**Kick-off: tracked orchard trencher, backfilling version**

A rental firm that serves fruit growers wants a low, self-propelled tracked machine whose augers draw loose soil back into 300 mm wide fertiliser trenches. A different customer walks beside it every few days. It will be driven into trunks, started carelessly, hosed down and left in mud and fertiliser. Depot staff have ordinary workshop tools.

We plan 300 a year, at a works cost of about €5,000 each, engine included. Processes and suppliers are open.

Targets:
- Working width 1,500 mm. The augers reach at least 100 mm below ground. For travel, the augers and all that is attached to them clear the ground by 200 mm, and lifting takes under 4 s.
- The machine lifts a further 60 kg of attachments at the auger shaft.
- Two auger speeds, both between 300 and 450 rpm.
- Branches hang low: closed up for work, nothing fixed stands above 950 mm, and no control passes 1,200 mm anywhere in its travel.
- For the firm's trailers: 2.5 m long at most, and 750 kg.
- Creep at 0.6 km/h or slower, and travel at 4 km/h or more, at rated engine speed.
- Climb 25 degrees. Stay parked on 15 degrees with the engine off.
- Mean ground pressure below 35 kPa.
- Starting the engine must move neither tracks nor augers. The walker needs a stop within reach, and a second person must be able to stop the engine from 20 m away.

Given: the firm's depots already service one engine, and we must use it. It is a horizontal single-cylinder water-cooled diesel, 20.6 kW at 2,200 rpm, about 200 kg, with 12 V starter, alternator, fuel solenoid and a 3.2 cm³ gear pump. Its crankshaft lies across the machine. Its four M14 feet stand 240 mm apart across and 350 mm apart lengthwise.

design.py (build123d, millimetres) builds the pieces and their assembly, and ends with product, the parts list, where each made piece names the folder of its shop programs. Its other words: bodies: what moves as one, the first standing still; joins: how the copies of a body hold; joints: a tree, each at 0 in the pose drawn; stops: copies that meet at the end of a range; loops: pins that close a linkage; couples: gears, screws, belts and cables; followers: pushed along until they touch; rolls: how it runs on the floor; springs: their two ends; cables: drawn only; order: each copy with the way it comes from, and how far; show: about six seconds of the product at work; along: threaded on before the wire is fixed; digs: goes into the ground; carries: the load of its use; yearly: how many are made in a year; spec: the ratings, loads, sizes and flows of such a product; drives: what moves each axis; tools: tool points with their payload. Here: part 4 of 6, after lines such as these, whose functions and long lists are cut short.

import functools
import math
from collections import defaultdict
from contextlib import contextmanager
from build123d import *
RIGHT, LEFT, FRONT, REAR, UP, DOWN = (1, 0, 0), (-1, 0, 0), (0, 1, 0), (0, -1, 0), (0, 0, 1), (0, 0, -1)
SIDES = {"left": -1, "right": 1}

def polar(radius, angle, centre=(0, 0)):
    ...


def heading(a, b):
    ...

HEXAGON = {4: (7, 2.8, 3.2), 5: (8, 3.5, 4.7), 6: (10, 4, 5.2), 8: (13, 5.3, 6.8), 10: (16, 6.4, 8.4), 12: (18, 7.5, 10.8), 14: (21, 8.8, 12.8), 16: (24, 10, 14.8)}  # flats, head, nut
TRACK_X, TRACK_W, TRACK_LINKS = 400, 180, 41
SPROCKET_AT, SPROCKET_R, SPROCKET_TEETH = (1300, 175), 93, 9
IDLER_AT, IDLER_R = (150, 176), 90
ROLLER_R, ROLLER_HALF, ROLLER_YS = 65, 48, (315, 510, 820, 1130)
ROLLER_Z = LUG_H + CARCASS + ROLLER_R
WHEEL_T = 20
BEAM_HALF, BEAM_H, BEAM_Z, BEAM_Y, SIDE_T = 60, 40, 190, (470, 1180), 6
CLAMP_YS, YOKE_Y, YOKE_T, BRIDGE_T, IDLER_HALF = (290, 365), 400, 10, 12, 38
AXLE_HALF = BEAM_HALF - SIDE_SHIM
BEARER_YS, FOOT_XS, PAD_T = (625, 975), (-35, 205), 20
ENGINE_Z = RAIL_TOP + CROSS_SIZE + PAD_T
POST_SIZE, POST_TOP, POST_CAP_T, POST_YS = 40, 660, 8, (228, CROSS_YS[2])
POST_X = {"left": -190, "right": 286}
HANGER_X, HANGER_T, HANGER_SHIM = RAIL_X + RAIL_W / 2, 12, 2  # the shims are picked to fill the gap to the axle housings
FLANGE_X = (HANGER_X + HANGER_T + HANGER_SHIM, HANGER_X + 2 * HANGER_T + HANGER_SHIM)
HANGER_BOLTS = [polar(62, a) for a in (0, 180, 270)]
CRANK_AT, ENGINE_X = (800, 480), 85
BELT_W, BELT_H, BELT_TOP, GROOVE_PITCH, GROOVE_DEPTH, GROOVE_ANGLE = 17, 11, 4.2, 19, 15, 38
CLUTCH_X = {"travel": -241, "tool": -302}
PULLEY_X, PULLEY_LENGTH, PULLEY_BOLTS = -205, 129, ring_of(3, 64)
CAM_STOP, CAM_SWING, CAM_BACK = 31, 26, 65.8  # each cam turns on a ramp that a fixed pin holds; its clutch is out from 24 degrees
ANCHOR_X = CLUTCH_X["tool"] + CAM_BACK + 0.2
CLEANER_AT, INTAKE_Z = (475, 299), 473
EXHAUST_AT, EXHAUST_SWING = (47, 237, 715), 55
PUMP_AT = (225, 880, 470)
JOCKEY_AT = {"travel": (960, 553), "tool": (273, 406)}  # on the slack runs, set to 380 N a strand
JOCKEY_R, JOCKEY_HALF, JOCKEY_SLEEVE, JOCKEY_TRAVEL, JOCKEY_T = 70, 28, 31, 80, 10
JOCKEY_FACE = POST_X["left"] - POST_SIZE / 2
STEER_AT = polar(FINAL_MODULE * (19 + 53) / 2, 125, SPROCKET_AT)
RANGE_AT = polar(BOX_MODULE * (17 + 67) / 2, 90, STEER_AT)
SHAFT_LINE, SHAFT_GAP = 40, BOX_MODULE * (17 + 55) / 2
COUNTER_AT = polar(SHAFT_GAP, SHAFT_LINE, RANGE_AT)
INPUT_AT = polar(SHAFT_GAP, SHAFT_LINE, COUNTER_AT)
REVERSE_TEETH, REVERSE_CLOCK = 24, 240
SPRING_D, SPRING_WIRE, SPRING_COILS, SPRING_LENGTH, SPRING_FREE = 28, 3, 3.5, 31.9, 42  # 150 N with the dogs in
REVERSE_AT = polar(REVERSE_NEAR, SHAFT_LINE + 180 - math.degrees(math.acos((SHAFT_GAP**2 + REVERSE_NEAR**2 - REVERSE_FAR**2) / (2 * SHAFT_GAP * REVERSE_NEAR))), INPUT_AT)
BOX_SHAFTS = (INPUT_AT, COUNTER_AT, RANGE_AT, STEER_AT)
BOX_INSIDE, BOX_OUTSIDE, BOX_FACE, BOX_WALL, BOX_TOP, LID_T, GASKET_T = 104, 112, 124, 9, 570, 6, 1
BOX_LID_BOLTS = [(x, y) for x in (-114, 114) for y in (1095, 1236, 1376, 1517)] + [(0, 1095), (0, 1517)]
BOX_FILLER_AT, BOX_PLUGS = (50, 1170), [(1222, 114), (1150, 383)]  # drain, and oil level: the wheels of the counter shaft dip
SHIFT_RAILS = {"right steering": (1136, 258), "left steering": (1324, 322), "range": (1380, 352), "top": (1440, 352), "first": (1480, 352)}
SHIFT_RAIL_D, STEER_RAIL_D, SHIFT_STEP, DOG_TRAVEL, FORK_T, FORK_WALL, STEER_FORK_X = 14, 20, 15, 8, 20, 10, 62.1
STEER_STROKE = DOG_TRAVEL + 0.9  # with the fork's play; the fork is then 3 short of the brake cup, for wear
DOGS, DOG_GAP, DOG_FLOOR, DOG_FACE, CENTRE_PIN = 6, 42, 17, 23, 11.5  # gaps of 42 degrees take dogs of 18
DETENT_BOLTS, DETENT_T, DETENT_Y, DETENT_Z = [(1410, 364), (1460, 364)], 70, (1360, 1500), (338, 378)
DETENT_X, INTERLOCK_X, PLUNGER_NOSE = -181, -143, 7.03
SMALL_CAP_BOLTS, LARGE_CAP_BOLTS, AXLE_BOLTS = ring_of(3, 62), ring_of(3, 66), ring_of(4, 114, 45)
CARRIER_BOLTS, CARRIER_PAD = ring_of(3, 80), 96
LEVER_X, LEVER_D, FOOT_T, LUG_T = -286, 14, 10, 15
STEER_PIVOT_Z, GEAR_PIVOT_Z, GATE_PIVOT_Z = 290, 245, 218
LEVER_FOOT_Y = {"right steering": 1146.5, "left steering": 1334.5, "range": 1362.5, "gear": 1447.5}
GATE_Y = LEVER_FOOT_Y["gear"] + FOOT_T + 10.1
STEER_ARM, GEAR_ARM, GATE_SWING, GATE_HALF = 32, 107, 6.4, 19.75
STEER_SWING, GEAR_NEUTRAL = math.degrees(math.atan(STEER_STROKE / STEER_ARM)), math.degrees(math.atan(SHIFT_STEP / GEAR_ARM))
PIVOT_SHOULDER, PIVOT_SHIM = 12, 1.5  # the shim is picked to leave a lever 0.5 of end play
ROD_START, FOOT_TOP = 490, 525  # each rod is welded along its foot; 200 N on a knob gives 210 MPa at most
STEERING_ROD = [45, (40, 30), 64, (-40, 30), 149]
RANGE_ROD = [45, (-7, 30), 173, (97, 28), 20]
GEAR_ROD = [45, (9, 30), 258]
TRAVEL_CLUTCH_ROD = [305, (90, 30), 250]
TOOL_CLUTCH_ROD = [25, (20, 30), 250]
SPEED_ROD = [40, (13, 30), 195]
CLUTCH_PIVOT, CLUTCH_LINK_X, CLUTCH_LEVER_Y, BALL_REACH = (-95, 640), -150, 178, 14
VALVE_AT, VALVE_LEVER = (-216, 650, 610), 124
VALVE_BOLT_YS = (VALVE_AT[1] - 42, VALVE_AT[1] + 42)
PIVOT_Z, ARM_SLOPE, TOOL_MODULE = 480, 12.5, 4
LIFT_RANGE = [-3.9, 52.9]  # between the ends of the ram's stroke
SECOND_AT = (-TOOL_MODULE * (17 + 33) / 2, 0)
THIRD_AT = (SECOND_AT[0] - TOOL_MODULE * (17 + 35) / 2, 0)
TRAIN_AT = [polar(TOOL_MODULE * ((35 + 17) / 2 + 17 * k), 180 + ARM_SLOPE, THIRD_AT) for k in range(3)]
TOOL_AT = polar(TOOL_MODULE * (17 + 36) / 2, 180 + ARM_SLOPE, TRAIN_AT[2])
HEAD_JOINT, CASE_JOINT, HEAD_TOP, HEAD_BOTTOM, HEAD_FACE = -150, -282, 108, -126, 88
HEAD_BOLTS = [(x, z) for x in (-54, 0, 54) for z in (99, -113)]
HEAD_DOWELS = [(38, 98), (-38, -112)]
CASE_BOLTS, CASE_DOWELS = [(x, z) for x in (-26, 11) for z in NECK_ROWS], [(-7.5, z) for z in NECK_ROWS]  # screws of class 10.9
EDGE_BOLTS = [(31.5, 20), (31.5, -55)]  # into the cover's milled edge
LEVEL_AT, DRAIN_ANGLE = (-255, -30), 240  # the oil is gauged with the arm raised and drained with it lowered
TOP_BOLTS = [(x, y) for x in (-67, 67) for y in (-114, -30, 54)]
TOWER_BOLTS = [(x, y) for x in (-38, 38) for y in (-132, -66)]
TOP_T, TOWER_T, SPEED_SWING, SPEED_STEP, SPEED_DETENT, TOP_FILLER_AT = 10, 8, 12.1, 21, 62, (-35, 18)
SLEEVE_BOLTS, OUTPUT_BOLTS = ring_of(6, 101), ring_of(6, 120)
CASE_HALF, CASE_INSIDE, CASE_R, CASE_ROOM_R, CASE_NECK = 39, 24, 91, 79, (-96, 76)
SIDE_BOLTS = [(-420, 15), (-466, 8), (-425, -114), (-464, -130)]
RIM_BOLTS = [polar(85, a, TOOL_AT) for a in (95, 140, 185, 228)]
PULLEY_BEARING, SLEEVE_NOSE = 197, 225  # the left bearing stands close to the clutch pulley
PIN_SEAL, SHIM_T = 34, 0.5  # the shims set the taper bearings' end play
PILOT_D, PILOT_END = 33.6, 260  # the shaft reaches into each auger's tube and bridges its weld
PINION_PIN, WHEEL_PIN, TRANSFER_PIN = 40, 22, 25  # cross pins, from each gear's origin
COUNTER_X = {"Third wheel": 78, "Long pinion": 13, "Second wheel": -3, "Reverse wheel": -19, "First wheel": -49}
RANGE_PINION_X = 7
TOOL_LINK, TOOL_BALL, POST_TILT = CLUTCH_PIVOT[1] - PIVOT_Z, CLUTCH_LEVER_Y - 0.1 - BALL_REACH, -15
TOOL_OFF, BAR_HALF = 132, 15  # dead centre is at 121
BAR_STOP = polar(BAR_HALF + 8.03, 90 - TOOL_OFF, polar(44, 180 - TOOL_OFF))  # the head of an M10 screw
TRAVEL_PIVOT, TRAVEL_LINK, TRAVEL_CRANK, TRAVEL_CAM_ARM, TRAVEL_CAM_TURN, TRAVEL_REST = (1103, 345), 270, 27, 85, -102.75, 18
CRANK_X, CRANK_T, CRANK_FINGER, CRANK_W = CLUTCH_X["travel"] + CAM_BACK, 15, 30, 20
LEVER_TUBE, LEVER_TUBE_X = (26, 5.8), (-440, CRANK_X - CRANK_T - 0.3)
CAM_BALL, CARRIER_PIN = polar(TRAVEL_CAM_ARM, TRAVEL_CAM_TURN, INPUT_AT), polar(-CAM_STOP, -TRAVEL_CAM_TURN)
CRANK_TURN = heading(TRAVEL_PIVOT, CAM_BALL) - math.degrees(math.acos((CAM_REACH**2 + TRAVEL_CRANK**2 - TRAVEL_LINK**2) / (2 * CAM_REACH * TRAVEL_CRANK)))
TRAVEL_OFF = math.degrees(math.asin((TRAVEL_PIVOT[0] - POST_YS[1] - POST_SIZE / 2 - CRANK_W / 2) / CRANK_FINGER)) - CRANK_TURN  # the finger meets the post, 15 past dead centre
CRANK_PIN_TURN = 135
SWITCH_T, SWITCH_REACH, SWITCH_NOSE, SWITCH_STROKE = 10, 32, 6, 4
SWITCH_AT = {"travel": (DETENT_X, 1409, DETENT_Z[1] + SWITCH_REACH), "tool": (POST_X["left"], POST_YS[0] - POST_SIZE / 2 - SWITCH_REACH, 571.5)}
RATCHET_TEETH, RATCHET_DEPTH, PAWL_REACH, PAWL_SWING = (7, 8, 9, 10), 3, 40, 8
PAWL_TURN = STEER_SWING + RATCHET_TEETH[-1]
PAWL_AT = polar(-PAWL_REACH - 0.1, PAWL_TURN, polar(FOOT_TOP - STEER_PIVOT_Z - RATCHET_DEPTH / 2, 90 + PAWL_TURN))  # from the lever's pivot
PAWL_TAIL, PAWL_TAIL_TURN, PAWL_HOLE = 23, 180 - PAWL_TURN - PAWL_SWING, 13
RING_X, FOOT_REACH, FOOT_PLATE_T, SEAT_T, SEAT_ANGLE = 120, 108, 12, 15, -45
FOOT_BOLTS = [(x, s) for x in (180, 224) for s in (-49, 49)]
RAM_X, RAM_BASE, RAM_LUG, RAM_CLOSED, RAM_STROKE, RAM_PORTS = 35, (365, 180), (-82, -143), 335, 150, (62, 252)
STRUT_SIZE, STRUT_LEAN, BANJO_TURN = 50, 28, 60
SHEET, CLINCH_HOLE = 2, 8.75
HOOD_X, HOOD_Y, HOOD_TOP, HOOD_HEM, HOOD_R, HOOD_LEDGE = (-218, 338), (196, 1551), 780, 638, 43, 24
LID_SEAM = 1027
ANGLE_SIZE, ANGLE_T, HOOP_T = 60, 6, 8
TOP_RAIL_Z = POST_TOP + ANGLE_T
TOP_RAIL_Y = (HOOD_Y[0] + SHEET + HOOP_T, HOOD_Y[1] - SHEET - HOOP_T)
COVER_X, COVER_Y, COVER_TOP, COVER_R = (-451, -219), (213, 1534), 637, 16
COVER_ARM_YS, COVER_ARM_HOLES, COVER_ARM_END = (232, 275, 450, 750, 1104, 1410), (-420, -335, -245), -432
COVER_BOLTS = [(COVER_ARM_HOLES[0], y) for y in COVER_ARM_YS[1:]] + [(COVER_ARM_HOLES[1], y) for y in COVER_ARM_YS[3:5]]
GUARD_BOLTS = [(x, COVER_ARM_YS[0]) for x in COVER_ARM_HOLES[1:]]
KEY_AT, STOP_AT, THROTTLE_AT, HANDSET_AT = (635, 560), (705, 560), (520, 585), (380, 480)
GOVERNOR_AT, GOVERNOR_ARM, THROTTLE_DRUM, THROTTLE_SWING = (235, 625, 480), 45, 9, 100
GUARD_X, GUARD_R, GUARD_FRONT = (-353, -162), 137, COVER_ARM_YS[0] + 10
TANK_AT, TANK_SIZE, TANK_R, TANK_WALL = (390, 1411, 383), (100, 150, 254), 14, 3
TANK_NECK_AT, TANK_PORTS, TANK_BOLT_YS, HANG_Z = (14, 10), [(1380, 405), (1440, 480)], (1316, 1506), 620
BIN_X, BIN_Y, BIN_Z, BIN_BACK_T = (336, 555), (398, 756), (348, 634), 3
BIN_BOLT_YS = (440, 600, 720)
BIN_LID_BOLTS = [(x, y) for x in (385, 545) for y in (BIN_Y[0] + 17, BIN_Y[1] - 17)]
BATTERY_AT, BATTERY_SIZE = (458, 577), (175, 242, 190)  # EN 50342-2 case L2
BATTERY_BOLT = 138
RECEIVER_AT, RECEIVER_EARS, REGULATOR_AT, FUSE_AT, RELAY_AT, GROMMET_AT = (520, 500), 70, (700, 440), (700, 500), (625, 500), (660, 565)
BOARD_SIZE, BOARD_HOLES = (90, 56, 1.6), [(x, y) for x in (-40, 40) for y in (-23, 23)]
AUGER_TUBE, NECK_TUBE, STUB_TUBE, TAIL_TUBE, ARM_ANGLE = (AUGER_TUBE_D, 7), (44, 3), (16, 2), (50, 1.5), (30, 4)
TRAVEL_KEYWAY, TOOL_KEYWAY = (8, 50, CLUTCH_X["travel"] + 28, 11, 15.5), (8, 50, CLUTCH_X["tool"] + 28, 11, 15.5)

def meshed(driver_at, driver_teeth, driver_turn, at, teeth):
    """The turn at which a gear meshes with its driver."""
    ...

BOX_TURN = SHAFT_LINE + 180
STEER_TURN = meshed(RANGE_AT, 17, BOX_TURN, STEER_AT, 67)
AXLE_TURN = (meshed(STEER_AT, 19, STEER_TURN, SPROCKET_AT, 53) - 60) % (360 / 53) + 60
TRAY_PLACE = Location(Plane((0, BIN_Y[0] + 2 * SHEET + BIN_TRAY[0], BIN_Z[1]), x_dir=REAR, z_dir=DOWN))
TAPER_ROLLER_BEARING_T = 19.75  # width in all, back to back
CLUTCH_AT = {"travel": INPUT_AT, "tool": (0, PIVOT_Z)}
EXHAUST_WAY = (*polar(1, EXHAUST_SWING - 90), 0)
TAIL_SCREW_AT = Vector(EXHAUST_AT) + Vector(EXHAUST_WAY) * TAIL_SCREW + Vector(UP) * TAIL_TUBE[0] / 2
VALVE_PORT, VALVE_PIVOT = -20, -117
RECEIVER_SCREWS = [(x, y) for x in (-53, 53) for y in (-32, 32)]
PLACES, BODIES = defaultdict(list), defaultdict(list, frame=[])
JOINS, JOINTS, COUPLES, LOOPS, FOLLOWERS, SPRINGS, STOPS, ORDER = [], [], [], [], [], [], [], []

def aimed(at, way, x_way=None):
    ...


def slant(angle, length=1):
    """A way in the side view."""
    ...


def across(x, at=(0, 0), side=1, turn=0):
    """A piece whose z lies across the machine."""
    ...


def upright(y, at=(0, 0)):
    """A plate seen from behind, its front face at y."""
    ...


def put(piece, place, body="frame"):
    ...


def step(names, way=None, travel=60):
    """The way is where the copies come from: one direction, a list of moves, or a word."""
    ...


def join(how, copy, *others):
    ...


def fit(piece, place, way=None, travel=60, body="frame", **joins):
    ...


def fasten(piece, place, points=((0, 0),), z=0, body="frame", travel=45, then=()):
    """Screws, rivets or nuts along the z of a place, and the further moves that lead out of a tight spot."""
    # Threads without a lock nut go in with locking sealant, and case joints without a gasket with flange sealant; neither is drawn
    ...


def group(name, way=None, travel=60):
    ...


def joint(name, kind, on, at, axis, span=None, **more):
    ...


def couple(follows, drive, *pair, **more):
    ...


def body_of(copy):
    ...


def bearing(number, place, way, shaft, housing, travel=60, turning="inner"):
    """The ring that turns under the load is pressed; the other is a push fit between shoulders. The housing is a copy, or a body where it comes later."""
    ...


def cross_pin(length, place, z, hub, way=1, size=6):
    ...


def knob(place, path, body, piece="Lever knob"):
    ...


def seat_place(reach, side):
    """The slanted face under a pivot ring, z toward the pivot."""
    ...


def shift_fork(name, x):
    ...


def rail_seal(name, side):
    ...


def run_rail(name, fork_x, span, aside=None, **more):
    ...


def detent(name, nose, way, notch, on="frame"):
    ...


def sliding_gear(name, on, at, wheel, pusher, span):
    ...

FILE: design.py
def build_travel_gearbox():
    lift_out = (0, 0, 520)
    case = fit("Travel case", across(0))
    for name, at in zip(("travel input", "counter shaft", "range shaft", "steering shaft", "reverse idler"), (*BOX_SHAFTS, REVERSE_AT)):
        joint(name, "hinge", "frame", (0, *at), LEFT)
    finals = {}
    for name, side in SIDES.items():
        out, body, place = (side, 0, 0), name + " sprocket", across(0, SPROCKET_AT, side, AXLE_TURN)
        joint(body, "hinge", "frame", (side * TRACK_X, *SPROCKET_AT), LEFT)
        fit("Brake cup", across(side * BOX_INSIDE, STEER_AT, -side), [(-3 * side, 0, 0), lift_out])
        finals[name] = fit("Final wheel", place * Pos(0, 0, 25), UP, 520, body)
        with group(name + " axle", out, 120):
            housing = fit("Axle housing", across(0, SPROCKET_AT, side))
            axle = fit("Half axle", place, out, 320, body)
            bearing("6207", place * Pos(0, 0, 75), (-side, 0, 0), axle, housing, 80)
            bearing("6207", place * Pos(0, 0, 298), out, axle, housing, 150)
            for z, way in ((73.45, (-side, 0, 0)), (315.05, out)):
                fit("Circlip 35", place * Pos(0, 0, z), way, 130, body, snap=axle)
            fit("Shaft seal 35x72x10", place * Pos(0, 0, 316), out, 130, press=housing)
            fit("Key 10x8x40", place * Pos(12.5, 0, 50), slant(AXLE_TURN), 20, body)
        for row in SIDES.values():
            fasten("Bolt M10x30", across(side * 136, SPROCKET_AT, side), [p for p in AXLE_BOLTS if p[0] * row > 0], then=[(0, row * 300, 0)])
        fit("Set screw M8x10", place * aimed((30.5, 0, 62), RIGHT), slant(AXLE_TURN), 14, body)

    pinions, forks = {}, {}
    with group("steering gears", [slant(125, 8), lift_out]):
        centre = fit("Centre wheel", across(0, STEER_AT, 1, STEER_TURN), body="steering shaft")
        for name, side in SIDES.items():
            place, out = across(0, STEER_AT, side, STEER_TURN), (side, 0, 0)
            with group(name + " dog", out, 20):
                pinions[name] = fit("Steering pinion", place, body=name + " dog")
                fit("Brake cone", place, out, 20, name + " dog", weld=pinions[name])
            forks[name] = shift_fork(name + " steering", side * STEER_FORK_X - FORK_T / 2)
    steering = fit("Steering shaft", across(0, STEER_AT, 1, STEER_TURN), RIGHT, 260, "steering shaft")
    cross_pin(45, across(0, STEER_AT, 1, STEER_TURN), CENTRE_PIN, centre, size=5)
    for name, side in SIDES.items():
        at, start = SHIFT_RAILS[name + " steering"], side * (BOX_INSIDE - SPRING_LENGTH)
        spring = fit("Steering spring", across(start, at, side), UP, 400)
        body = name + " steering rail"
        fit(body.capitalize(), across(0, at, turn=90), LEFT, 300, body)
        for wall in SIDES.values():
            rail_seal(name + " steering", wall)
        cross_pin(40, across(0, at), side * STEER_FORK_X, forks[name])
        joint(body, "slide", "frame", (0, *at), RIGHT, sorted([0, side * STEER_STROKE]))
        SPRINGS.append({"copy": spring, "from": ["frame", [side * BOX_INSIDE, *at]], "to": [body, [start, *at]]})
        sliding_gear(name + " dog", "steering shaft", STEER_AT, pinions[name], forks[name], sorted([0, side * DOG_TRAVEL]))
        couple(name + " sprocket", "steering shaft", finals[name], pinions[name], ratio=-19 / 53)

    for name in ("range", "top", "first"):
        rail_seal(name, -1)
    pin_at = (INTERLOCK_X, *polar(PLUNGER_NOSE, 0, SHIFT_RAILS["top"]))
    with group("detent block", LEFT, 60):
        block = fit("Detent block", aimed((0, 0, 0), FRONT, LEFT))
        fit("Switch tab", switch_place("travel"), UP, 20, weld=block)
        interlock = fit("Interlock pin", aimed(pin_at, FRONT), FRONT, 60, "interlock")
    fasten("Bolt M8x90", across(-BOX_FACE - DETENT_T, side=-1), [(y, -z) for y, z in DETENT_BOLTS], travel=100)

    with group("range gears", UP, 320):
        place = across(43, RANGE_AT, 1, BOX_TURN)
        cluster = fit("Range cluster", place, body="range cluster")
        fit("Range wheel", place, LEFT, 20, "range cluster", weld=cluster)
        range_fork = shift_fork("range", 57.5)
    place = across(RANGE_PINION_X, RANGE_AT, -1, BOX_TURN)
    pinion = fit("Long pinion", place, UP, 260, "range shaft")
    ranging = fit("Range shaft", across(0, RANGE_AT, 1, BOX_TURN), RIGHT, 260, "range shaft")
    cross_pin(32, place, PINION_PIN, pinion)
    rails = {"range": run_rail("range", 57.5, [-2 * SHIFT_STEP, 0])}
    sliding_gear("range cluster", "range shaft", RANGE_AT, cluster, range_fork, [-2 * SHIFT_STEP, 0])
    couple("steering shaft", "range shaft", centre, pinion, ratio=-17 / 67)

    places = {name: across(x, COUNTER_AT, 1, BOX_TURN + REVERSE_CLOCK * (name == "Reverse wheel")) for name, x in COUNTER_X.items()}
    wheels = {name: fit(name.replace("Reverse", "Second"), place, [(-2, 0, 0)] * (name == "Third wheel") + [slant(SHAFT_LINE, 8), lift_out], body="counter shaft") for name, place in places.items()}
    counter = fit("Counter shaft", across(0, COUNTER_AT, 1, BOX_TURN), RIGHT, 260, "counter shaft")
    for name, z in (("Long pinion", PINION_PIN), ("First wheel", WHEEL_PIN)):
        cross_pin(32, places[name], z, wheels[name], -1)
    couple("range shaft", "counter shaft", cluster, wheels["Third wheel"], ratio=-41 / 31)

    with group("top gears", [(-16, 0, 0), lift_out]):
        top = fit("Top cluster", across(27, INPUT_AT, 1, BOX_TURN), body="top cluster")
        top_fork = shift_fork("top", 57.5)
    with group("first gear", UP, 260):
        first = fit("First slider", across(-89, INPUT_AT, 1, BOX_TURN), body="first slider")
        first_fork = shift_fork("first", -84.5)
    driving = fit("Travel input shaft", across(0, INPUT_AT, 1, BOX_TURN), LEFT, 260, "travel input")
    rails["first"] = run_rail("first", -84.5, [-SHIFT_STEP, SHIFT_STEP], {interlock: [0, -3, 0]}, after={"gear lever": GEAR_NEUTRAL})
    rails["top"] = run_rail("top", 57.5, [-2 * SHIFT_STEP, 0])
    joint("interlock", "slide", "frame", pin_at, REAR, [0, 2.05])
    FOLLOWERS.append({"joint": "interlock", "between": [interlock, rails["first"]], "pushed": True})
    joint("top cluster", "slide", "travel input", (0, *INPUT_AT), RIGHT, [-2 * SHIFT_STEP, 0])
    couple("top cluster", "top rail", top, top_fork, ratio=1)
    sliding_gear("first slider", "travel input", INPUT_AT, first, first_fork, [-SHIFT_STEP, SHIFT_STEP])
    couple("counter shaft", "travel input", wheels["Third wheel"], top, ratio=-31 / 41)

    place = across(COUNTER_X["Reverse wheel"], REVERSE_AT, 1, meshed(COUNTER_AT, 49, BOX_TURN + REVERSE_CLOCK, REVERSE_AT, REVERSE_TEETH) - 0.2)
    with group("reverse gear", [slant(heading(COUNTER_AT, REVERSE_AT), 8), (0, 0, 120)]):
        idler = fit("Reverse idler", place, body="reverse idler")
        fit("Bush 16x22x14", place, RIGHT, 20, "reverse idler", press=idler)
    fit("Reverse pin", across(0, REVERSE_AT), RIGHT, 260, press=case)
    for x in (-20.55, -4.75):
        fit("E-clip 12", across(x, REVERSE_AT, 1, 270), UP, 80)
    couple("reverse idler", "counter shaft", idler, wheels["Reverse wheel"], ratio=-49 / REVERSE_TEETH)

    for shaft, at in zip((driving, counter, ranging, steering), BOX_SHAFTS):
        for side in SIDES.values():
            out, face = (side, 0, 0), across(side * BOX_FACE, at, side)
            if shaft == driving and side < 0:
                with group("input carrier", out, 160):
                    carrier = fit("Input carrier", face)
                    bearing("6206", face * Pos(0, 0, 17), (-side, 0, 0), shaft, carrier)
                    fit("Circlip 62", face * Pos(0, 0, 14.95), (-side, 0, 0), 30, snap=carrier)
                    fit("Shaft seal 30x47x7", face * Pos(0, 0, 39), out, 20, press=carrier)
                fasten("Bolt M6x60", face, CARRIER_BOLTS, 46, travel=70)
                fit("Grooved pin 6x24", face * Pos(*CARRIER_PIN, 34), out, 30, press=carrier)
            else:
                bearing("6204", face * Pos(0, 0, -18), out, shaft, case)
                fit("Small cap", face, out, 20)
                fasten("Bolt M6x35" if shaft == steering else "Bolt M6x20", face, SMALL_CAP_BOLTS, 8)
    for name, rail in rails.items():
        y, z = SHIFT_RAILS[name]
        detent(name + " rail", (DETENT_X, y, z + PLUNGER_NOSE), DOWN, rail)
    fasten("Plug M16", across(BOX_FACE), BOX_PLUGS, travel=20)
    fit("Travel gasket", Pos(0, 0, BOX_TOP), UP)
    fit("Travel lid", Pos(0, 0, BOX_TOP + GASKET_T), UP)
    fasten("Bolt M8x20", Pos(0, 0, BOX_TOP + GASKET_T + LID_T), BOX_LID_BOLTS)
    fasten("Breather M16", Pos(0, 0, BOX_TOP + GASKET_T + LID_T), [BOX_FILLER_AT])


def fit_clutch(name, turn, key, depth, cam_turn=0):
    at, x, body = CLUTCH_AT[name], CLUTCH_X[name], name + " input"
    place = across(x, at, 1, turn)
    fit(key, place * Pos(depth, 0, 28), [slant(turn, 12), (-200, 0, 0)], body=body)
    step([put(name.title() + " clutch pulley", place, body), put(name.title() + " release cam", across(x, at, 1, cam_turn), name + " clutch")], LEFT, 220)
    fasten("Bolt M8x20", across(x - 23, at, -1), body=body, travel=30)
    joint(name + " clutch", "hinge", "frame", (x + 50, *at), RIGHT, [0, CAM_SWING])


def switch_place(name):
    """The face of a switch's tab, z away from the cam."""
    return aimed(SWITCH_AT[name], *{"travel": (FRONT, DOWN), "tool": (UP, FRONT)}[name])


def fit_start_switch(name):
    """Closed only while its clutch is out."""
    place, body = switch_place(name), name + " switch"
    way = tuple(Plane(place).z_dir)
    _, plunger = step([put("Switch body", place), put("Switch plunger", place, body)], way, 30)
    joint(body, "slide", "frame", place.position, way, [0, SWITCH_STROKE])
    FOLLOWERS.append({"joint": body, "between": [plunger, name.title() + " release cam-1"], "toward": -1})


def pivot_screw(seat, body="frame", then=()):
    way = Plane(seat).z_dir
    with group(f"pivot screw {len(PLACES['Shoulder screw 12x12']) + 1}", [tuple(way * 30), *then]):
        fit("Shoulder screw 12x12", seat, body=body)
        fit("Shim washer 12x18x1.5", seat * Pos(0, 0, PIVOT_SHOULDER - PIVOT_SHIM), tuple(-way), 30, body)


def hand_lever(name, foot, pivot_z, arm, rod, path, toward, lug_side, carrier):
    """A lever on a shoulder screw; gives what its knob needs."""
    y, body = LEVER_FOOT_Y[name], name + " lever"
    place = aimed((LEVER_X, y + FOOT_T / 2, ROD_START), toward, UP)
    rail = "top" if name == "gear" else name
    with group(body, [(-40, 0, 0), (0, -4, 0), (-180, 0, 0)] if "steering" in name else LEFT, 220):
        plate_copy = fit(foot, upright(y + FOOT_T, (LEVER_X, pivot_z)), body=body)
        fit(rod, place, RIGHT, 20, body, weld=plate_copy)
    pivot_screw(aimed((LEVER_X, y + FOOT_T / 2 + lug_side * (FOOT_T / 2 + 0.1), pivot_z), (0, -lug_side, 0)), carrier, then=[(-220, 0, 0)])
    for pinned in (rail, "first") if name == "gear" else (rail,):
        at, rail_body = SHIFT_RAILS[pinned], pinned + " rail"
        way = Vector(FRONT if y > at[0] else REAR)
        length, sunk, out = (30, 10.5, -32) if "steering" in name else (24, 6, -26)
        start = Vector(LEVER_X - SHIFT_STEP * (pinned == "first"), *at) - way * sunk
        fit(f"Grooved pin 8x{length}", aimed(start, way), [tuple(way * out), (-220, 0, 0)], body=rail_body, press=[copy for copy in BODIES[rail_body] if "rail" in copy])
    LOOPS.append({"between": [body, rail + " rail"], "type": "slot", "at": [LEVER_X, y + FOOT_T / 2, SHIFT_RAILS[rail][1]], "axis": FRONT, "along": UP})
    swing = math.degrees(math.atan((STEER_STROKE if "steering" in name else 2 * SHIFT_STEP) / arm))
    joint(body, "hinge", carrier, (LEVER_X, y + FOOT_T / 2, pivot_z), REAR, [0, swing])
    return place, path, body


def pawl_place(name):
    return upright(LEVER_FOOT_Y[name + " steering"] + FOOT_T, (LEVER_X + PAWL_AT[0], STEER_PIVOT_Z + PAWL_AT[1])) * Rot(0, 0, PAWL_TURN + PAWL_SWING)


def fit_pawl(name):
    place, body = pawl_place(name), name + " pawl"
    fit("Parking pawl", place, REAR, 20, body)
    pivot_screw(place * Pos(0, 0, -0.1))
    joint(body, "hinge", "frame", place.position, FRONT, [0, PAWL_SWING], after={name + " steering lever": STEER_SWING, name + " dog": SIDES[name] * DOG_TRAVEL})


def fit_travel_clutch_lever():
    body, place = "travel lever", aimed((CRANK_X, *TRAVEL_PIVOT), slant(TRAVEL_REST), LEFT)
    with group(body, LEFT, 280):
        rod = fit("Travel clutch rod", place, body=body)
        fit("Washer 14x28x2.5", across(LEVER_TUBE_X[0] - 0.2, TRAVEL_PIVOT, -1), RIGHT, 280, body, weld=rod)
        knob(place, TRAVEL_CLUTCH_ROD, body)
    place = across(CRANK_X - CRANK_T, TRAVEL_PIVOT, 1, CRANK_TURN)
    crank = fit("Clutch crank", place, [(18, 0, 0), (0, 0, 300)], body=body)
    cross_pin(36, place * Rot(0, 0, CRANK_PIN_TURN - 90), CRANK_T / 2, crank, size=5)
    balls = [(CRANK_X + BALL_REACH, *at) for at in (polar(TRAVEL_CRANK, CRANK_TURN, TRAVEL_PIVOT), CAM_BALL)]
    along = (Vector(balls[1]) - Vector(balls[0])).normalized()
    for at, carrier in zip(balls, (body, "travel clutch")):
        fit("Long link stud", aimed(at, LEFT), [(12, 0, 0), tuple(along * (1230 - at[1])), (0, 0, 400)], body=carrier)
    fit("Long link", aimed(balls[0], LEFT, along), [(13, 0, 0), (0, -90, 0), (0, 0, 400)], body="travel link")  # its sockets snap over the balls
    joint(body, "hinge", "frame", (CRANK_X, *TRAVEL_PIVOT), RIGHT, [0, TRAVEL_OFF])
    joint("travel link", "ball", body, balls[0], along)
    LOOPS.append({"between": ["travel link", "travel clutch"], "type": "ball", "at": balls[1], "axis": RIGHT})
    STOPS.append({"joint": body, "at": TRAVEL_OFF, "between": [crank, "Post-3"]})


def fit_travel_gearbox():
    flange = FLANGE_X[1]
    with group("travel gearbox", UP, 600):
        build_travel_gearbox()
        fit_clutch("travel", BOX_TURN, "Key 8x7x50", TRAVEL_KEYWAY[3], TRAVEL_CAM_TURN)
        fit_start_switch("travel")
        with group("lever bracket", LEFT, 190):
            base = fit("Lever plate", across(-flange - 10, SPROCKET_AT))
            for name in SIDES:
                fit("Pawl bracket", upright(LEVER_FOOT_Y[name + " steering"] + FOOT_T + LUG_T + 0.1, (LEVER_X, STEER_PIVOT_Z)), LEFT, 20, weld=base)
            fit("Lever lug", upright(LEVER_FOOT_Y["range"] - 0.1, (LEVER_X, GEAR_PIVOT_Z)), LEFT, 20, weld=base)
    for x in (-FLANGE_X[0], FLANGE_X[0] - HANGER_SHIM):
        fit("Hanger shim", across(x, SPROCKET_AT), DOWN, 170)
    fasten("Bolt M12x30", across(flange, SPROCKET_AT), HANGER_BOLTS, travel=35)
    fasten("Bolt M12x40", across(-flange - 10, SPROCKET_AT, -1), [(y, -z) for y, z in HANGER_BOLTS])
    fit("Gate block", across(LEVER_X, (GATE_Y, GATE_PIVOT_Z)), LEFT, 50, "gate")
    fit("Shoulder screw 12x40", across(-flange - 10, (GATE_Y, GATE_PIVOT_Z), -1), LEFT, 60)
    joint("gate", "hinge", "frame", (LEVER_X, GATE_Y, GATE_PIVOT_Z), LEFT, [0, GATE_SWING], after={"gear lever": GEAR_NEUTRAL})
    return [
        hand_lever("right steering", "Right steering foot", STEER_PIVOT_Z, STEER_ARM, "Steering rod", STEERING_ROD, FRONT, 1, "frame"),
        hand_lever("left steering", "Left steering foot", STEER_PIVOT_Z, STEER_ARM, "Steering rod", STEERING_ROD, REAR, 1, "frame"),
        hand_lever("range", "Gear foot", GEAR_PIVOT_Z, GEAR_ARM, "Range rod", RANGE_ROD, RIGHT, -1, "frame"),
        hand_lever("gear", "Gear foot", GEAR_PIVOT_Z, GEAR_ARM, "Gear rod", GEAR_ROD, LEFT, 1, "gate"),
    ]

def fit_running_gear(name, side):
    x, out = side * TRACK_X, (side, 0, 0)

    def on_axle(at, hub, axle_piece, half):
        axle = fit(axle_piece, across(x, at), RIGHT, 120)
        for end in SIDES.values():
            bearing("6204-2RS", across(x + end * (half - 14), at, end), (end, 0, 0), axle, hub, 40, "outer")
            fit("Axle spacer", across(x + end * half, at, end), (end, 0, 0), 20)

    wheels = {}
    for k, y in enumerate(ROLLER_YS, 1):
        body, at = f"{name} roller {k}", (y, ROLLER_Z)
        with group(body, DOWN, 130):
            wheels[body] = fit("Track roller", across(x, at), body=body)
            on_axle(at, wheels[body], "Roller axle", ROLLER_HALF)
        for end in SIDES.values():
            fit("Shim washer 13x30x1.5", across(x + end * AXLE_HALF, at, end), DOWN)
            fasten("Bolt M12x25", across(x + end * (BEAM_HALF + SIDE_T), at, end))
        joint(body, "hinge", "frame", (x, *at), LEFT)
    end_face = BEAM_Y[0] - BRIDGE_T
    with group(name + " tensioner", [(0, -28, 0), (0, 0, 60)]):
        fit("Bolt M16x60", aimed((x, YOKE_Y + BRIDGE_T + HEXAGON[16][1], BEAM_Z), REAR, RIGHT))
        fit("Nut M16", aimed((x, end_face, BEAM_Z), REAR, RIGHT), FRONT, 50)
    body = name + " idler"
    with group(body + " yoke", [(0, 0, 22), (0, -260, 0)]):
        wheels[body] = fit("Idler disc", across(x - WHEEL_T / 2, IDLER_AT), body=body)
        hub = fit("Idler hub", across(x, IDLER_AT), LEFT, 70, body, weld=wheels[body])
        on_axle(IDLER_AT, hub, "Idler axle", IDLER_HALF)
        with group(name + " yoke", FRONT, 130):
            bridge = fit("Yoke bridge", upright(YOKE_Y + BRIDGE_T, (x, IDLER_AT[1])))
            for end in SIDES.values():
                fit("Yoke arm", across(x + end * (AXLE_HALF - YOKE_T / 2) - YOKE_T / 2, IDLER_AT), REAR, 20, weld=bridge)
        for end in SIDES.values():
            fasten("Bolt M12x25", across(x + end * AXLE_HALF, IDLER_AT, end))
    for end in SIDES.values():
        fit("Yoke shim", across(x + end * AXLE_HALF, (0, IDLER_AT[1]), end), UP, 70)
        fasten("Bolt M10x20", across(x + end * (BEAM_HALF + SIDE_T), (0, IDLER_AT[1]), end), [(y, 0) for y in CLAMP_YS], travel=26)
    joint(body, "hinge", "frame", (x, *IDLER_AT), LEFT)

    body, place = name + " sprocket", across(x, SPROCKET_AT, side, AXLE_TURN)
    fit("Key 8x7x56", place * Pos(11, 0, -1), slant(AXLE_TURN), 12, body)
    with group(body, out, 80):
        hub = fit("Sprocket hub", place, body=body)
        sprocket = fit("Sprocket disc", place * Pos(0, 0, -WHEEL_T / 2), out, 60, body, weld=hub)
    fit("Washer 13.5x44x4", place * Pos(0, 0, 35), out, 20, body)
    fasten("Bolt M12x25", place, z=39, body=body)
    track = fit("Rubber track", across(x), "threaded")  # levered on from the side with the idler drawn in, and runs round with its sprocket
    for wheel_body, wheel in wheels.items():
        couple(wheel_body, body, wheel, sprocket, belt=track)


def on_arm(at):
    return at[0], at[1] + PIVOT_Z


ARM = Pos(0, 0, PIVOT_Z)
PIVOT = on_arm((0, 0))
THIRD_TURN = (meshed(SECOND_AT, 17, 180, THIRD_AT, 35) - 85) % (360 / 35) + 85


def train_turns():
    at, teeth, turns = THIRD_AT, 35, [THIRD_TURN]
    for next_at, next_teeth in zip([*TRAIN_AT, TOOL_AT], (17, 17, 17, 36)):
        turns.append(meshed(at, teeth, turns[-1], next_at, next_teeth))
        at, teeth = next_at, next_teeth
    return turns[1:4], (turns[4] - 55) % 10 + 55


IDLER_TURNS, TOOL_TURN = train_turns()


def capped_bearings(at, shaft, case):
    for side in SIDES.values():
        face = across(side * HEAD_FACE, on_arm(at), side)
        bearing("NJ205", face * Pos(0, 0, -19), (side, 0, 0), shaft, case)
        fit("Large cap", face, (side, 0, 0), 20, "lift")
        fasten("Bolt M6x20", face, LARGE_CAP_BOLTS, 8, "lift")


def build_tool_case():
    case = fit("Tool case", across(0, PIVOT), body="lift")
    gears = []
    for k, (at, turn) in enumerate(zip(TRAIN_AT, IDLER_TURNS), 1):
        body, place = f"idler gear {k}", across(0, on_arm(at), 1, turn)
        pin = fit("Idler pin", place, RIGHT, 80, "lift", press=case)
        with group(body, RIGHT, 70):
            gears.append(fit("Idler gear", place, body=body))
            bearing("NA6904", place * Pos(0, 0, -15), RIGHT, pin, gears[-1], 40, "outer")
        fit("Pin spacer", place * Pos(0, 0, 15), RIGHT, 30, "lift")
        fit("O-ring 16x2.5", place * Pos(0, 0, PIN_SEAL), RIGHT, 20, "lift")
        joint(body, "hinge", "lift", (0, *on_arm(at)), LEFT)
    place = across(0, on_arm(TOOL_AT), 1, TOOL_TURN)
    gears.append(fit("Output gear", place, RIGHT, 80, "augers"))
    fit("Tool case cover", across(CASE_INSIDE, PIVOT), RIGHT, 30, "lift")
    fasten("Bolt M8x30", across(CASE_HALF, PIVOT), SIDE_BOLTS, body="lift")
    fasten("Bolt M6x25", across(CASE_HALF, PIVOT), RIM_BOLTS, body="lift")
    shaft = fit("Output shaft", place, RIGHT, 310, "augers")
    for name, side in SIDES.items():
        out, face = (side, 0, 0), across(0, on_arm(TOOL_AT), side)
        _, cup = bearing("30208", face * Pos(0, 0, 33 + TAPER_ROLLER_BEARING_T) * Rot(180, 0, 0), out, shaft, "lift", PILOT_END)
        fit("Cap shim", face * Pos(0, 0, CASE_HALF), out, PILOT_END, "lift")
        with group(name + " output cap", out, PILOT_END):
            cap = fit("Output cap", face, body="lift", press=cup)
            fit("Shaft seal 40x62x7", face * Pos(0, 0, 61), (-side, 0, 0), 45, "lift", press=cap)
        fasten("Bolt M8x25", face, OUTPUT_BOLTS, 50, "lift")
    joint("augers", "hinge", "lift", (0, *on_arm(TOOL_AT)), LEFT)
    fasten("Socket plug M12", aimed((0, *polar(CASE_R - 1.5, DRAIN_ANGLE, on_arm(TOOL_AT))), slant(DRAIN_ANGLE)), body="lift", travel=20)

    for x, z in CASE_DOWELS:
        fit("Dowel 10x24", upright(CASE_JOINT + 12, (x, PIVOT_Z + z)), FRONT, 20, "lift", press=case)
    housing = fit("Transfer case", ARM, FRONT, 40, "lift")
    for piece, points in (("Socket screw M12x30", CASE_BOLTS), ("Socket screw M8x25", EDGE_BOLTS)):
        fasten(piece, aimed((0, CASE_JOINT + 12, PIVOT_Z), FRONT, RIGHT), [(x, -z) for x, z in points], body="lift", travel=160)
    fasten("Plug M16", across(HEAD_FACE, on_arm(LEVEL_AT)), body="lift", travel=20)
    place = across(0, on_arm(THIRD_AT), 1, THIRD_TURN)
    wheel = fit("Transfer wheel", place, [slant(ARM_SLOPE, 10), (0, 130, 0)], body="third shaft")
    shaft = fit("Middle shaft", place, RIGHT, 180, "third shaft")
    cross_pin(40, place, TRANSFER_PIN, wheel, -1)
    capped_bearings(THIRD_AT, shaft, housing)
    for driver, follower, ratio in zip([wheel, *gears], gears, (35 / 17, 1, 1, 17 / 36)):
        couple(body_of(follower), body_of(driver), follower, driver, ratio=-ratio)
    return wheel


def build_speed_lever(cluster):
    top = PIVOT_Z + HEAD_TOP + GASKET_T
    axis = Pos(0, SECOND_AT[0], top - 8.5)
    arm_place, hub_place = axis * Rot(0, 0, 90 + SPEED_SWING), axis * Rot(0, 0, 164)
    fit("Top cover", Pos(0, 0, top), body="lift")
    fit("Shift tower", Pos(0, 0, top + TOP_T), UP, 20, "lift")
    fasten("Bolt M8x16", Pos(0, 0, top + TOP_T + TOWER_T), TOWER_BOLTS, body="lift")
    with group("shift crank", DOWN, 60):
        arm = fit("Shift arm", arm_place, body="speed lever")
        fit("Shift shaft", hub_place, UP, 20, "speed lever", weld=arm)
        finger = fit("Shift finger", arm_place * Pos(-SECOND_AT[0], 0, -77), DOWN, 20, "speed lever", weld=arm)
    rod = Plane(hub_place * Pos(8.5, 0, 40))
    with group("speed lever", UP, 40):
        hub = fit("Shift hub", hub_place * Pos(0, 0, 26.7), body="speed lever")
        fit("Speed rod", Location(rod), tuple(rod.x_dir), 20, "speed lever", weld=hub)
    cross_pin(40, hub_place, 40, hub)
    knob(Location(rod), SPEED_ROD, "speed lever", "Ball knob")
    joint("speed lever", "hinge", "lift", axis.position, DOWN, [0, 2 * SPEED_SWING])
    detent("speed lever", (0, SECOND_AT[0] + SPEED_DETENT, top + 0.17), DOWN, arm, "lift")
    joint("speed cluster", "slide", "tool input", (0, *PIVOT), RIGHT, [0, 2 * SPEED_STEP])
    couple("speed cluster", "speed lever", cluster, finger, ratio=SPEED_STEP / SPEED_SWING)  # a crank pin in a groove, linear within 0.1


def build_arm():
    case = fit("Implement case", across(0, PIVOT), body="lift")
    joint("lift", "hinge", "frame", (0, *PIVOT), RIGHT, LIFT_RANGE)
    for name, at in (("tool input", (0, 0)), ("second shaft", SECOND_AT), ("third shaft", THIRD_AT)):
        joint(name, "hinge", "lift", (0, *on_arm(at)), LEFT)
    cluster = fit("Speed cluster", across(-33 - SPEED_STEP, PIVOT, 1, 180), REAR, 200, "speed cluster")
    driving = fit("Tool input shaft", across(0, PIVOT, 1, 180), LEFT, 250, "tool input")
    place = across(0, on_arm(SECOND_AT), 1, 180)
    slow = fit("Slow wheel", across(-34, on_arm(SECOND_AT), -1, 180), REAR, 130, "second shaft")
    pinion = fit("Middle pinion", place, REAR, 130, "second shaft")
    fit("Fast wheel", place * Pos(0, 0, 34), REAR, 130, "second shaft")
    shaft = fit("Middle shaft", place, RIGHT, 180, "second shaft")
    cross_pin(40, place, TRANSFER_PIN, pinion, -1)
    capped_bearings(SECOND_AT, shaft, case)
    couple("second shaft", "tool input", slow, cluster, ratio=-17 / 33)
    left, right = (across(0, PIVOT, side) for side in SIDES.values())
    with group("left sleeve", LEFT, 280):
        sleeve = fit("Clutch sleeve", left, body="lift")
        bearing("6206", left * Pos(0, 0, PULLEY_BEARING), LEFT, driving, sleeve)
        fit("Circlip 62", left * Pos(0, 0, PULLEY_BEARING + 16.05), LEFT, 30, "lift", snap=sleeve)
        fit("Shaft seal 30x62x7", left * Pos(0, 0, SLEEVE_NOSE - 8), LEFT, 20, "lift", press=sleeve)
    with group("right sleeve", RIGHT, 280):
        sleeve = fit("Pivot sleeve", right, body="lift")
        bearing("6205", right * Pos(0, 0, 135), LEFT, driving, sleeve, 100)
        fit("Sealing cap 40x7", right * Pos(0, 0, 158), RIGHT, 20, "lift", press=sleeve)
    for face in (left, right):
        fasten("Bolt M8x25", face, SLEEVE_BOLTS, 100, "lift")
    for x, z in HEAD_DOWELS:
        fit("Dowel 8x20", upright(HEAD_JOINT + 10, (x, PIVOT_Z + z)), REAR, 20, "lift", press=case)
    with group("tool case", REAR, 60):
        wheel = build_tool_case()
    for row in SIDES.values():
        fasten("Bolt M10x25", upright(HEAD_JOINT - 12, (0, PIVOT_Z)), [p for p in HEAD_BOLTS if p[1] * row > 0], body="lift", travel=30, then=[(0, 0, row * 120)])
    couple("third shaft", "second shaft", wheel, pinion, ratio=-17 / 35)
    fit("Top gasket", Pos(0, 0, PIVOT_Z + HEAD_TOP), UP, 20, "lift")
    with group("shift cover", UP, 100):
        build_speed_lever(cluster)
    top = Pos(0, 0, PIVOT_Z + HEAD_TOP + GASKET_T + TOP_T)
    fasten("Bolt M8x25", top, TOP_BOLTS, body="lift", travel=27)
    fasten("Breather M16", top, [TOP_FILLER_AT], body="lift")
    for name, side in SIDES.items():
        with group(name + " pivot", (side, 0, 0), 220):
            ring = fit("Pivot ring", across(side * (RING_X + 22.5) - 22.5, PIVOT, 1, -45))
            web = fit("Pivot web", across(side * (RING_X + 22.5) - 10, PIVOT, 1, SEAT_ANGLE), slant(SEAT_ANGLE), 40, weld=ring)
            foot = fit("Pivot foot", seat_place(FOOT_REACH + FOOT_PLATE_T, side), slant(SEAT_ANGLE), 20, weld=web)
            if side < 0:
                anchor = fit("Clutch anchor", across(ANCHOR_X, PIVOT, 1, SEAT_ANGLE), slant(SEAT_ANGLE + 180), 20, weld=foot)
                fit("Grooved pin 6x16", across(ANCHOR_X + 9, (-CAM_STOP, PIVOT_Z), -1), RIGHT, 20, press=anchor)
            fasten("Grease nipple M6", aimed((side * (RING_X + 22.5), *polar(58, 45, PIVOT)), slant(45)))
    fit_clutch("tool", 180, "Key 8x7x50", TOOL_KEYWAY[3])


def fit_arm():
    lug = on_arm(RAM_LUG)
    slope, length = heading(RAM_BASE, lug), math.dist(RAM_BASE, lug)
    barrel_place, rod_place = across(RAM_X, RAM_BASE, 1, slope), across(RAM_X, lug, 1, slope)
    step([put("Ram barrel", barrel_place, "ram"), put("Ram rod", rod_place, "ram rod")], UP, 500)
    with group("tool arm", slant(SEAT_ANGLE + 180), 300):
        build_arm()
    for side in SIDES.values():
        fasten("Bolt M12x25", seat_place(FOOT_REACH, side), FOOT_BOLTS, travel=30)
    for place, body, eye in ((across(RAM_X, RAM_BASE), "frame", "Ram lug-1"), (rod_place, "ram rod", "Ram rod-1")):
        pin = fit("Clevis pin 25x60", place * Pos(0, 0, 27.5), RIGHT, 72, body)
        plane = Plane(place * Pos(0, 23.5, -21.5))
        fit("Spring pin 5x45", aimed(plane.origin, -plane.y_dir), tuple(plane.y_dir), 60, body, press=[pin, eye])
    for x in RAM_PORTS:
        fasten("Banjo", barrel_place * Pos(x, 0, 44) * Rot(0, 0, BANJO_TURN), body="ram", travel=16, then=[(0, 0, -150)])
    joint("ram", "hinge", "frame", (RAM_X, *RAM_BASE), RIGHT)
    joint("ram rod", "slide", "ram", (RAM_X, *lug), slant(slope), [RAM_CLOSED - length, RAM_CLOSED + RAM_STROKE - length])
    LOOPS.append({"between": ["ram rod", "lift"], "at": [RAM_X, *lug], "axis": RIGHT})


def fit_engine():
    fixed = [put(piece, Location()) for piece in ("Engine block", "Water hopper", "Fuel tank", "Starter", "Silencer", "Intake elbow")]
    fixed += [put("Air cleaner", Pos(*CLEANER_AT, INTAKE_Z + 108)), put("Water float", Pos(108, 526, 728)), put("Lifting eye", Pos(104, 556, 728)), put("Gear pump", across(PUMP_AT[0], PUMP_AT[1:]))]
    crank = across(0, CRANK_AT, -1)
    step([*fixed, put("Flywheel", crank, "crank"), put("Governor lever", across(GOVERNOR_AT[0], GOVERNOR_AT[1:], 1, 180), "governor")], UP, 600)
    joint("governor", "hinge", "frame", GOVERNOR_AT, LEFT, [0, THROTTLE_SWING * THROTTLE_DRUM / GOVERNOR_ARM])
    for x, side in zip(FOOT_XS, SIDES.values()):
        for y, past in zip(BEARER_YS, (-90, 48)):
            fasten("Bolt M14x40", Pos(x, y, ENGINE_Z + 24), travel=42, then=[(0, past, 0), (side * 500, 0, 0)])
    joint("crank", "hinge", "frame", (0, *CRANK_AT), LEFT)
    pulley = fit("Engine pulley", crank * Pos(0, 0, -PULLEY_X), LEFT, 60, "crank")
    fasten("Bolt M10x30", crank, PULLEY_BOLTS, 15 - PULLEY_X, "crank", 160)
    for name, at in CLUTCH_AT.items():
        belts = [fit(name.title() + " belt", across(CLUTCH_X[name] + k * GROOVE_PITCH, CRANK_AT, 1, heading(CRANK_AT, at)), "threaded") for k in (1, 0, -1)]  # laid on slack
        couple(name + " input", "crank", name.title() + " clutch pulley-1", pulley, belt=belts[1])
        body, place = name + " jockey", across(CLUTCH_X[name], JOCKEY_AT[name], -1)
        if name == "tool":
            fit("Jockey spacer", across(JOCKEY_FACE, JOCKEY_AT[name], -1), LEFT, 140)
        _, roller = step([put("Jockey sleeve", place), put("Jockey roller", place, body)], LEFT, 140)
        fasten("Bolt M12x150" if name == "tool" else "Bolt M12x90", place, z=JOCKEY_SLEEVE, travel=160)
        back = across(JOCKEY_FACE + JOCKEY_T, JOCKEY_AT[name])
        for piece, z in (("Washer 13x24x2.5", 0), ("Lock nut M12", 2.5)):
            fasten(piece, back, z=z, travel=20, then=[(0, 60 if name == "tool" else -90, 0), (0, 0, 400)])
        joint(body, "hinge", "frame", (CLUTCH_X[name], *JOCKEY_AT[name]), LEFT)
        couple(body, "crank", roller, pulley, belt=belts[1], crossed=True)


def fit_hood_frame():
    with group("hood frame", UP, 300):
        rails = step([put("Left top rail", aimed((HOOD_X[0] + SHEET, 0, TOP_RAIL_Z), FRONT, RIGHT)), put("Right top rail", aimed((HOOD_X[1] - SHEET, 0, TOP_RAIL_Z), FRONT, DOWN))])
        hoop = fit("End hoop", upright(TOP_RAIL_Y[0]), REAR, 20, weld=rails)
        fit("Pivot pad", upright(HOOD_Y[0] + SHEET, CLUTCH_PIVOT), REAR, 20, weld=hoop)
        for rail, x, side, ys in zip(rails, HOOD_X, SIDES.values(), (VALVE_BOLT_YS, BIN_BOLT_YS + TANK_BOLT_YS)):
            for y in ys:
                fit("Weld nut M8", across(x - side * (SHEET + ANGLE_T), (y, HANG_Z), -side), (-side, 0, 0), 20, weld=rail)
        fit("End hoop", upright(TOP_RAIL_Y[1] + HOOP_T), FRONT, 20, weld=rails)
        fit("Middle hoop", upright(LID_SEAM + 5), UP, 20, weld=rails)
        for y in COVER_ARM_YS:
            arm = fit("Cover arm", aimed((0, y + 15, COVER_TOP - SHEET), RIGHT, REAR), LEFT, 20, weld=rails[0])
            for x in [x for x, row in COVER_BOLTS if row == y]:
                fit("Weld nut M6", aimed((x, y, COVER_TOP - SHEET - ARM_ANGLE[1]), DOWN, RIGHT), DOWN, 40, weld=arm)
    fasten("Bolt M8x16", Pos(0, 0, TOP_RAIL_Z), [(x, y) for x in POST_X.values() for y in POST_YS])
    fit("Tail pipe", aimed(EXHAUST_AT, EXHAUST_WAY, (*polar(1, EXHAUST_SWING), 1)), EXHAUST_WAY, 22)
    fit("Button screw M6x12", Pos(TAIL_SCREW_AT), UP, 60)


def fit_tank_and_valve():
    x, y, z = TANK_AT
    with group("oil tank", RIGHT, 60):
        shell = fit("Tank shell", Pos(TANK_AT))
        fit("Tank floor", Pos(x, y, z - TANK_WALL), DOWN, 20, weld=shell)
        top = fit("Tank top", Pos(x, y, z + TANK_SIZE[2]), UP, 20, weld=shell)
        neck_place = Pos(x, y, z + TANK_SIZE[2] + TANK_WALL) * Pos(*TANK_NECK_AT, 0)
        neck = fit("Filler neck", neck_place, UP, 20, weld=top)
        stubs = {}
        for port in TANK_PORTS:
            stubs[port] = fit("Tank stub", across(x - TANK_SIZE[0] / 2 + 5, port, -1), LEFT, 20, weld=shell)
        fit("Tank bracket", across(BIN_X[0]), LEFT, 20, weld=shell)
        for port, stub in stubs.items():
            fit("Hose union", across(x - TANK_SIZE[0] / 2 - 12, port, -1), LEFT, 25, crimp=stub)  # its nut closes a cutting ring on the stub
        fit("Tank cap", neck_place * Pos(0, 0, 6), UP, 20, press=neck)
    fasten("Bolt M8x20", across(BIN_X[0] + 4), [(y, HANG_Z) for y in TANK_BOLT_YS], travel=25)
    pivot = Pos(VALVE_AT) * Pos(VALVE_PIVOT, 0, 0)
    pair = step([put("Valve body", Pos(VALVE_AT)), put("Valve lever", pivot, "lift lever")], LEFT, 260)
    fasten("Bolt M8x25", across(VALVE_AT[0] - 8, (0, HANG_Z), -1), [(y, 0) for y in VALVE_BOLT_YS])
    joint("lift lever", "hinge", "frame", pivot.position, FRONT, [-18, 18], holds_by=pair)
    return aimed(pivot.position, FRONT, UP), [VALVE_LEVER], "lift lever"


def fit_battery_box():
    with group("battery box", RIGHT, 320):
        back = fit("Battery back", across(BIN_X[0]))
        tray = fit("Battery tray", TRAY_PLACE, RIGHT, 20, weld=back)
        for x, y in BIN_LID_BOLTS:
            fit("Clinch nut M6", aimed((x, y, BIN_Z[1] - SHEET), DOWN), DOWN, 20, press=tray)
        fit("Grommet", across(BIN_X[0], GROMMET_AT), LEFT, 20)
        place = across(BIN_X[0], RECEIVER_AT, -1)
        fit("Receiver box", place, LEFT, 20)
        fasten("Bolt M5x16", place, [(-RECEIVER_EARS, 0), (RECEIVER_EARS, 0)], 4)
        fasten("Lock nut M5", across(BIN_X[0] + BIN_BACK_T, RECEIVER_AT), [(-RECEIVER_EARS, 0), (RECEIVER_EARS, 0)])
        fit("Radio stop board", place * Pos(0, 0, 9), LEFT, 40)
        fasten("Cap screw M3x8", place, BOARD_HOLES, 9 + BOARD_SIZE[2])
        fit("Receiver lid", place * Pos(0, 0, 38), LEFT, 20)
        fasten("Cap screw M3x10", place, RECEIVER_SCREWS, 41)
        for piece, at in (("Regulator", REGULATOR_AT), ("Fuse holder", FUSE_AT), ("Start relay", RELAY_AT)):
            fit(piece, across(BIN_X[0], at, -1), LEFT, 20)
            fasten("Bolt M5x16", across(BIN_X[0], at, -1), z=4)
            fasten("Lock nut M5", across(BIN_X[0] + BIN_BACK_T, at))
    fasten("Bolt M8x20", across(BIN_X[0] + BIN_BACK_T), [(y, HANG_Z) for y in BIN_BOLT_YS])
    floor = BIN_Z[0] + SHEET
    fit("Battery", Pos(*BATTERY_AT, floor), RIGHT, 220)
    for side in SIDES.values():
        place = Pos(BATTERY_AT[0], BATTERY_AT[1] + side * BATTERY_BOLT, floor)
        fit("Spacer 9x20x12", place, UP, 30)
        fit("Battery clamp", place * Pos(0, 0, 12) * Rot(0, 0, 90 - 90 * side), [(0, 0, 190), (250, 0, 0)])
        fasten("Bolt M8x30", place, z=17)
        fasten("Lock nut M8", place * Rot(180, 0, 0), z=SHEET, travel=14)
    fit("Battery lid", aimed((BIN_X[0] + BIN_BACK_T, 0, BIN_Z[1] + SHEET), DOWN, RIGHT), RIGHT, 260)
    fasten("Button screw M6x12", Pos(0, 0, BIN_Z[1] + SHEET), BIN_LID_BOLTS)


def fit_covers(knobs):
    guard_top = PIVOT_Z + GUARD_R + SHEET
    with group("pulley guard", LEFT, 220):
        guard = fit("Pulley guard", aimed((0, GUARD_FRONT, guard_top), DOWN, REAR))
        fit("Guard side", across(GUARD_X[0] - SHEET, PIVOT), LEFT, 20, weld=guard)
        for x, y in GUARD_BOLTS:
            fit("Clinch nut M6", aimed((x, y, guard_top - SHEET), DOWN), DOWN, 20, press=guard)
    for x, y in GUARD_BOLTS:
        fit("Spacer 9x20x12", Pos(x, y, guard_top), REAR, 30)
    with group("left cover", UP, 220):
        cover = fit("Left cover", aimed((COVER_X[1], 0, COVER_TOP), DOWN, LEFT))
        fit("Cover end", upright(COVER_Y[0] + SHEET), REAR, 20, weld=cover)
        fit("Cover end", upright(COVER_Y[1]), FRONT, 20, weld=cover)
        for piece, at in (("Key switch", KEY_AT), ("Stop button", STOP_AT)):
            fit(piece, across(COVER_X[0], at, -1), LEFT, 60)
        place = across(COVER_X[0], THROTTLE_AT, -1, 210)
        throttle = step([put("Throttle body", place), put("Throttle lever", place, "throttle")], LEFT, 60)
        for at in (KEY_AT, STOP_AT, THROTTLE_AT):
            fit("Panel nut M22", across(COVER_X[0] + SHEET, at), RIGHT, 50)
    fasten("Button screw M6x12", Pos(0, 0, COVER_TOP), COVER_BOLTS)
    fasten("Button screw M6x25", Pos(0, 0, COVER_TOP), GUARD_BOLTS)
    for lever in knobs:
        knob(*lever)
    for name in SIDES:
        handle, = fasten("Pawl handle", pawl_place(name) * Rot(0, 0, PAWL_TAIL_TURN) * aimed((PAWL_TAIL, 0, FOOT_T / 2), RIGHT), body=name + " pawl", travel=16)
        STOPS.append({"joint": name + " pawl", "at": 0, "between": [handle, cover]})
    handset, magnet = step([put(piece, across(COVER_X[0], HANDSET_AT, -1, 90)) for piece in ("Radio handset", "Handset magnet")], LEFT, 20)
    join("glue", magnet, handset)
    join("magnet", magnet, cover)
    joint("throttle", "hinge", "frame", place.position, RIGHT, [0, THROTTLE_SWING], holds_by=throttle)
    COUPLES.append({"follows": "governor", "drive": "throttle", "cable": True, "ratio": THROTTLE_DRUM / GOVERNOR_ARM})


def fit_clutch_lever():
    x, z = CLUTCH_PIVOT
    front = CLUTCH_LEVER_Y + FOOT_T
    place = aimed((x - 105, front - FOOT_T / 2, z), REAR, LEFT)
    with group("tool clutch lever", UP, 200):
        bar = fit("Tool clutch bar", upright(front - 0.1, CLUTCH_PIVOT), body="clutch lever")
        fit("Tool clutch rod", place, LEFT, 20, "clutch lever", weld=bar)
        knob(place, TOOL_CLUTCH_ROD, "clutch lever")
    pivot_screw(upright(front, CLUTCH_PIVOT))
    stop, = fasten("Cap screw M10x16", upright(front, CLUTCH_PIVOT), [BAR_STOP], travel=20)
    STOPS.append({"joint": "clutch lever", "at": TOOL_OFF, "between": [bar, stop]})
    balls = [(CLUTCH_LINK_X, TOOL_BALL, height) for height in (z, PIVOT_Z)]
    for at, tilt, body in zip(balls, (0, POST_TILT), ("clutch lever", "tool clutch")):
        fit("Ball stud", aimed(at, slant(tilt)), slant(tilt, -1), 14, body)
    fit("Ball link", aimed(balls[1], FRONT, UP), REAR, 14, "clutch link")  # its sockets snap over the balls
    joint("clutch lever", "hinge", "frame", (x, front, z), FRONT, [0, TOOL_OFF])
    joint("clutch link", "ball", "clutch lever", balls[0], DOWN)
    LOOPS.append({"between": ["clutch link", "tool clutch"], "type": "ball", "at": balls[1], "axis": RIGHT})
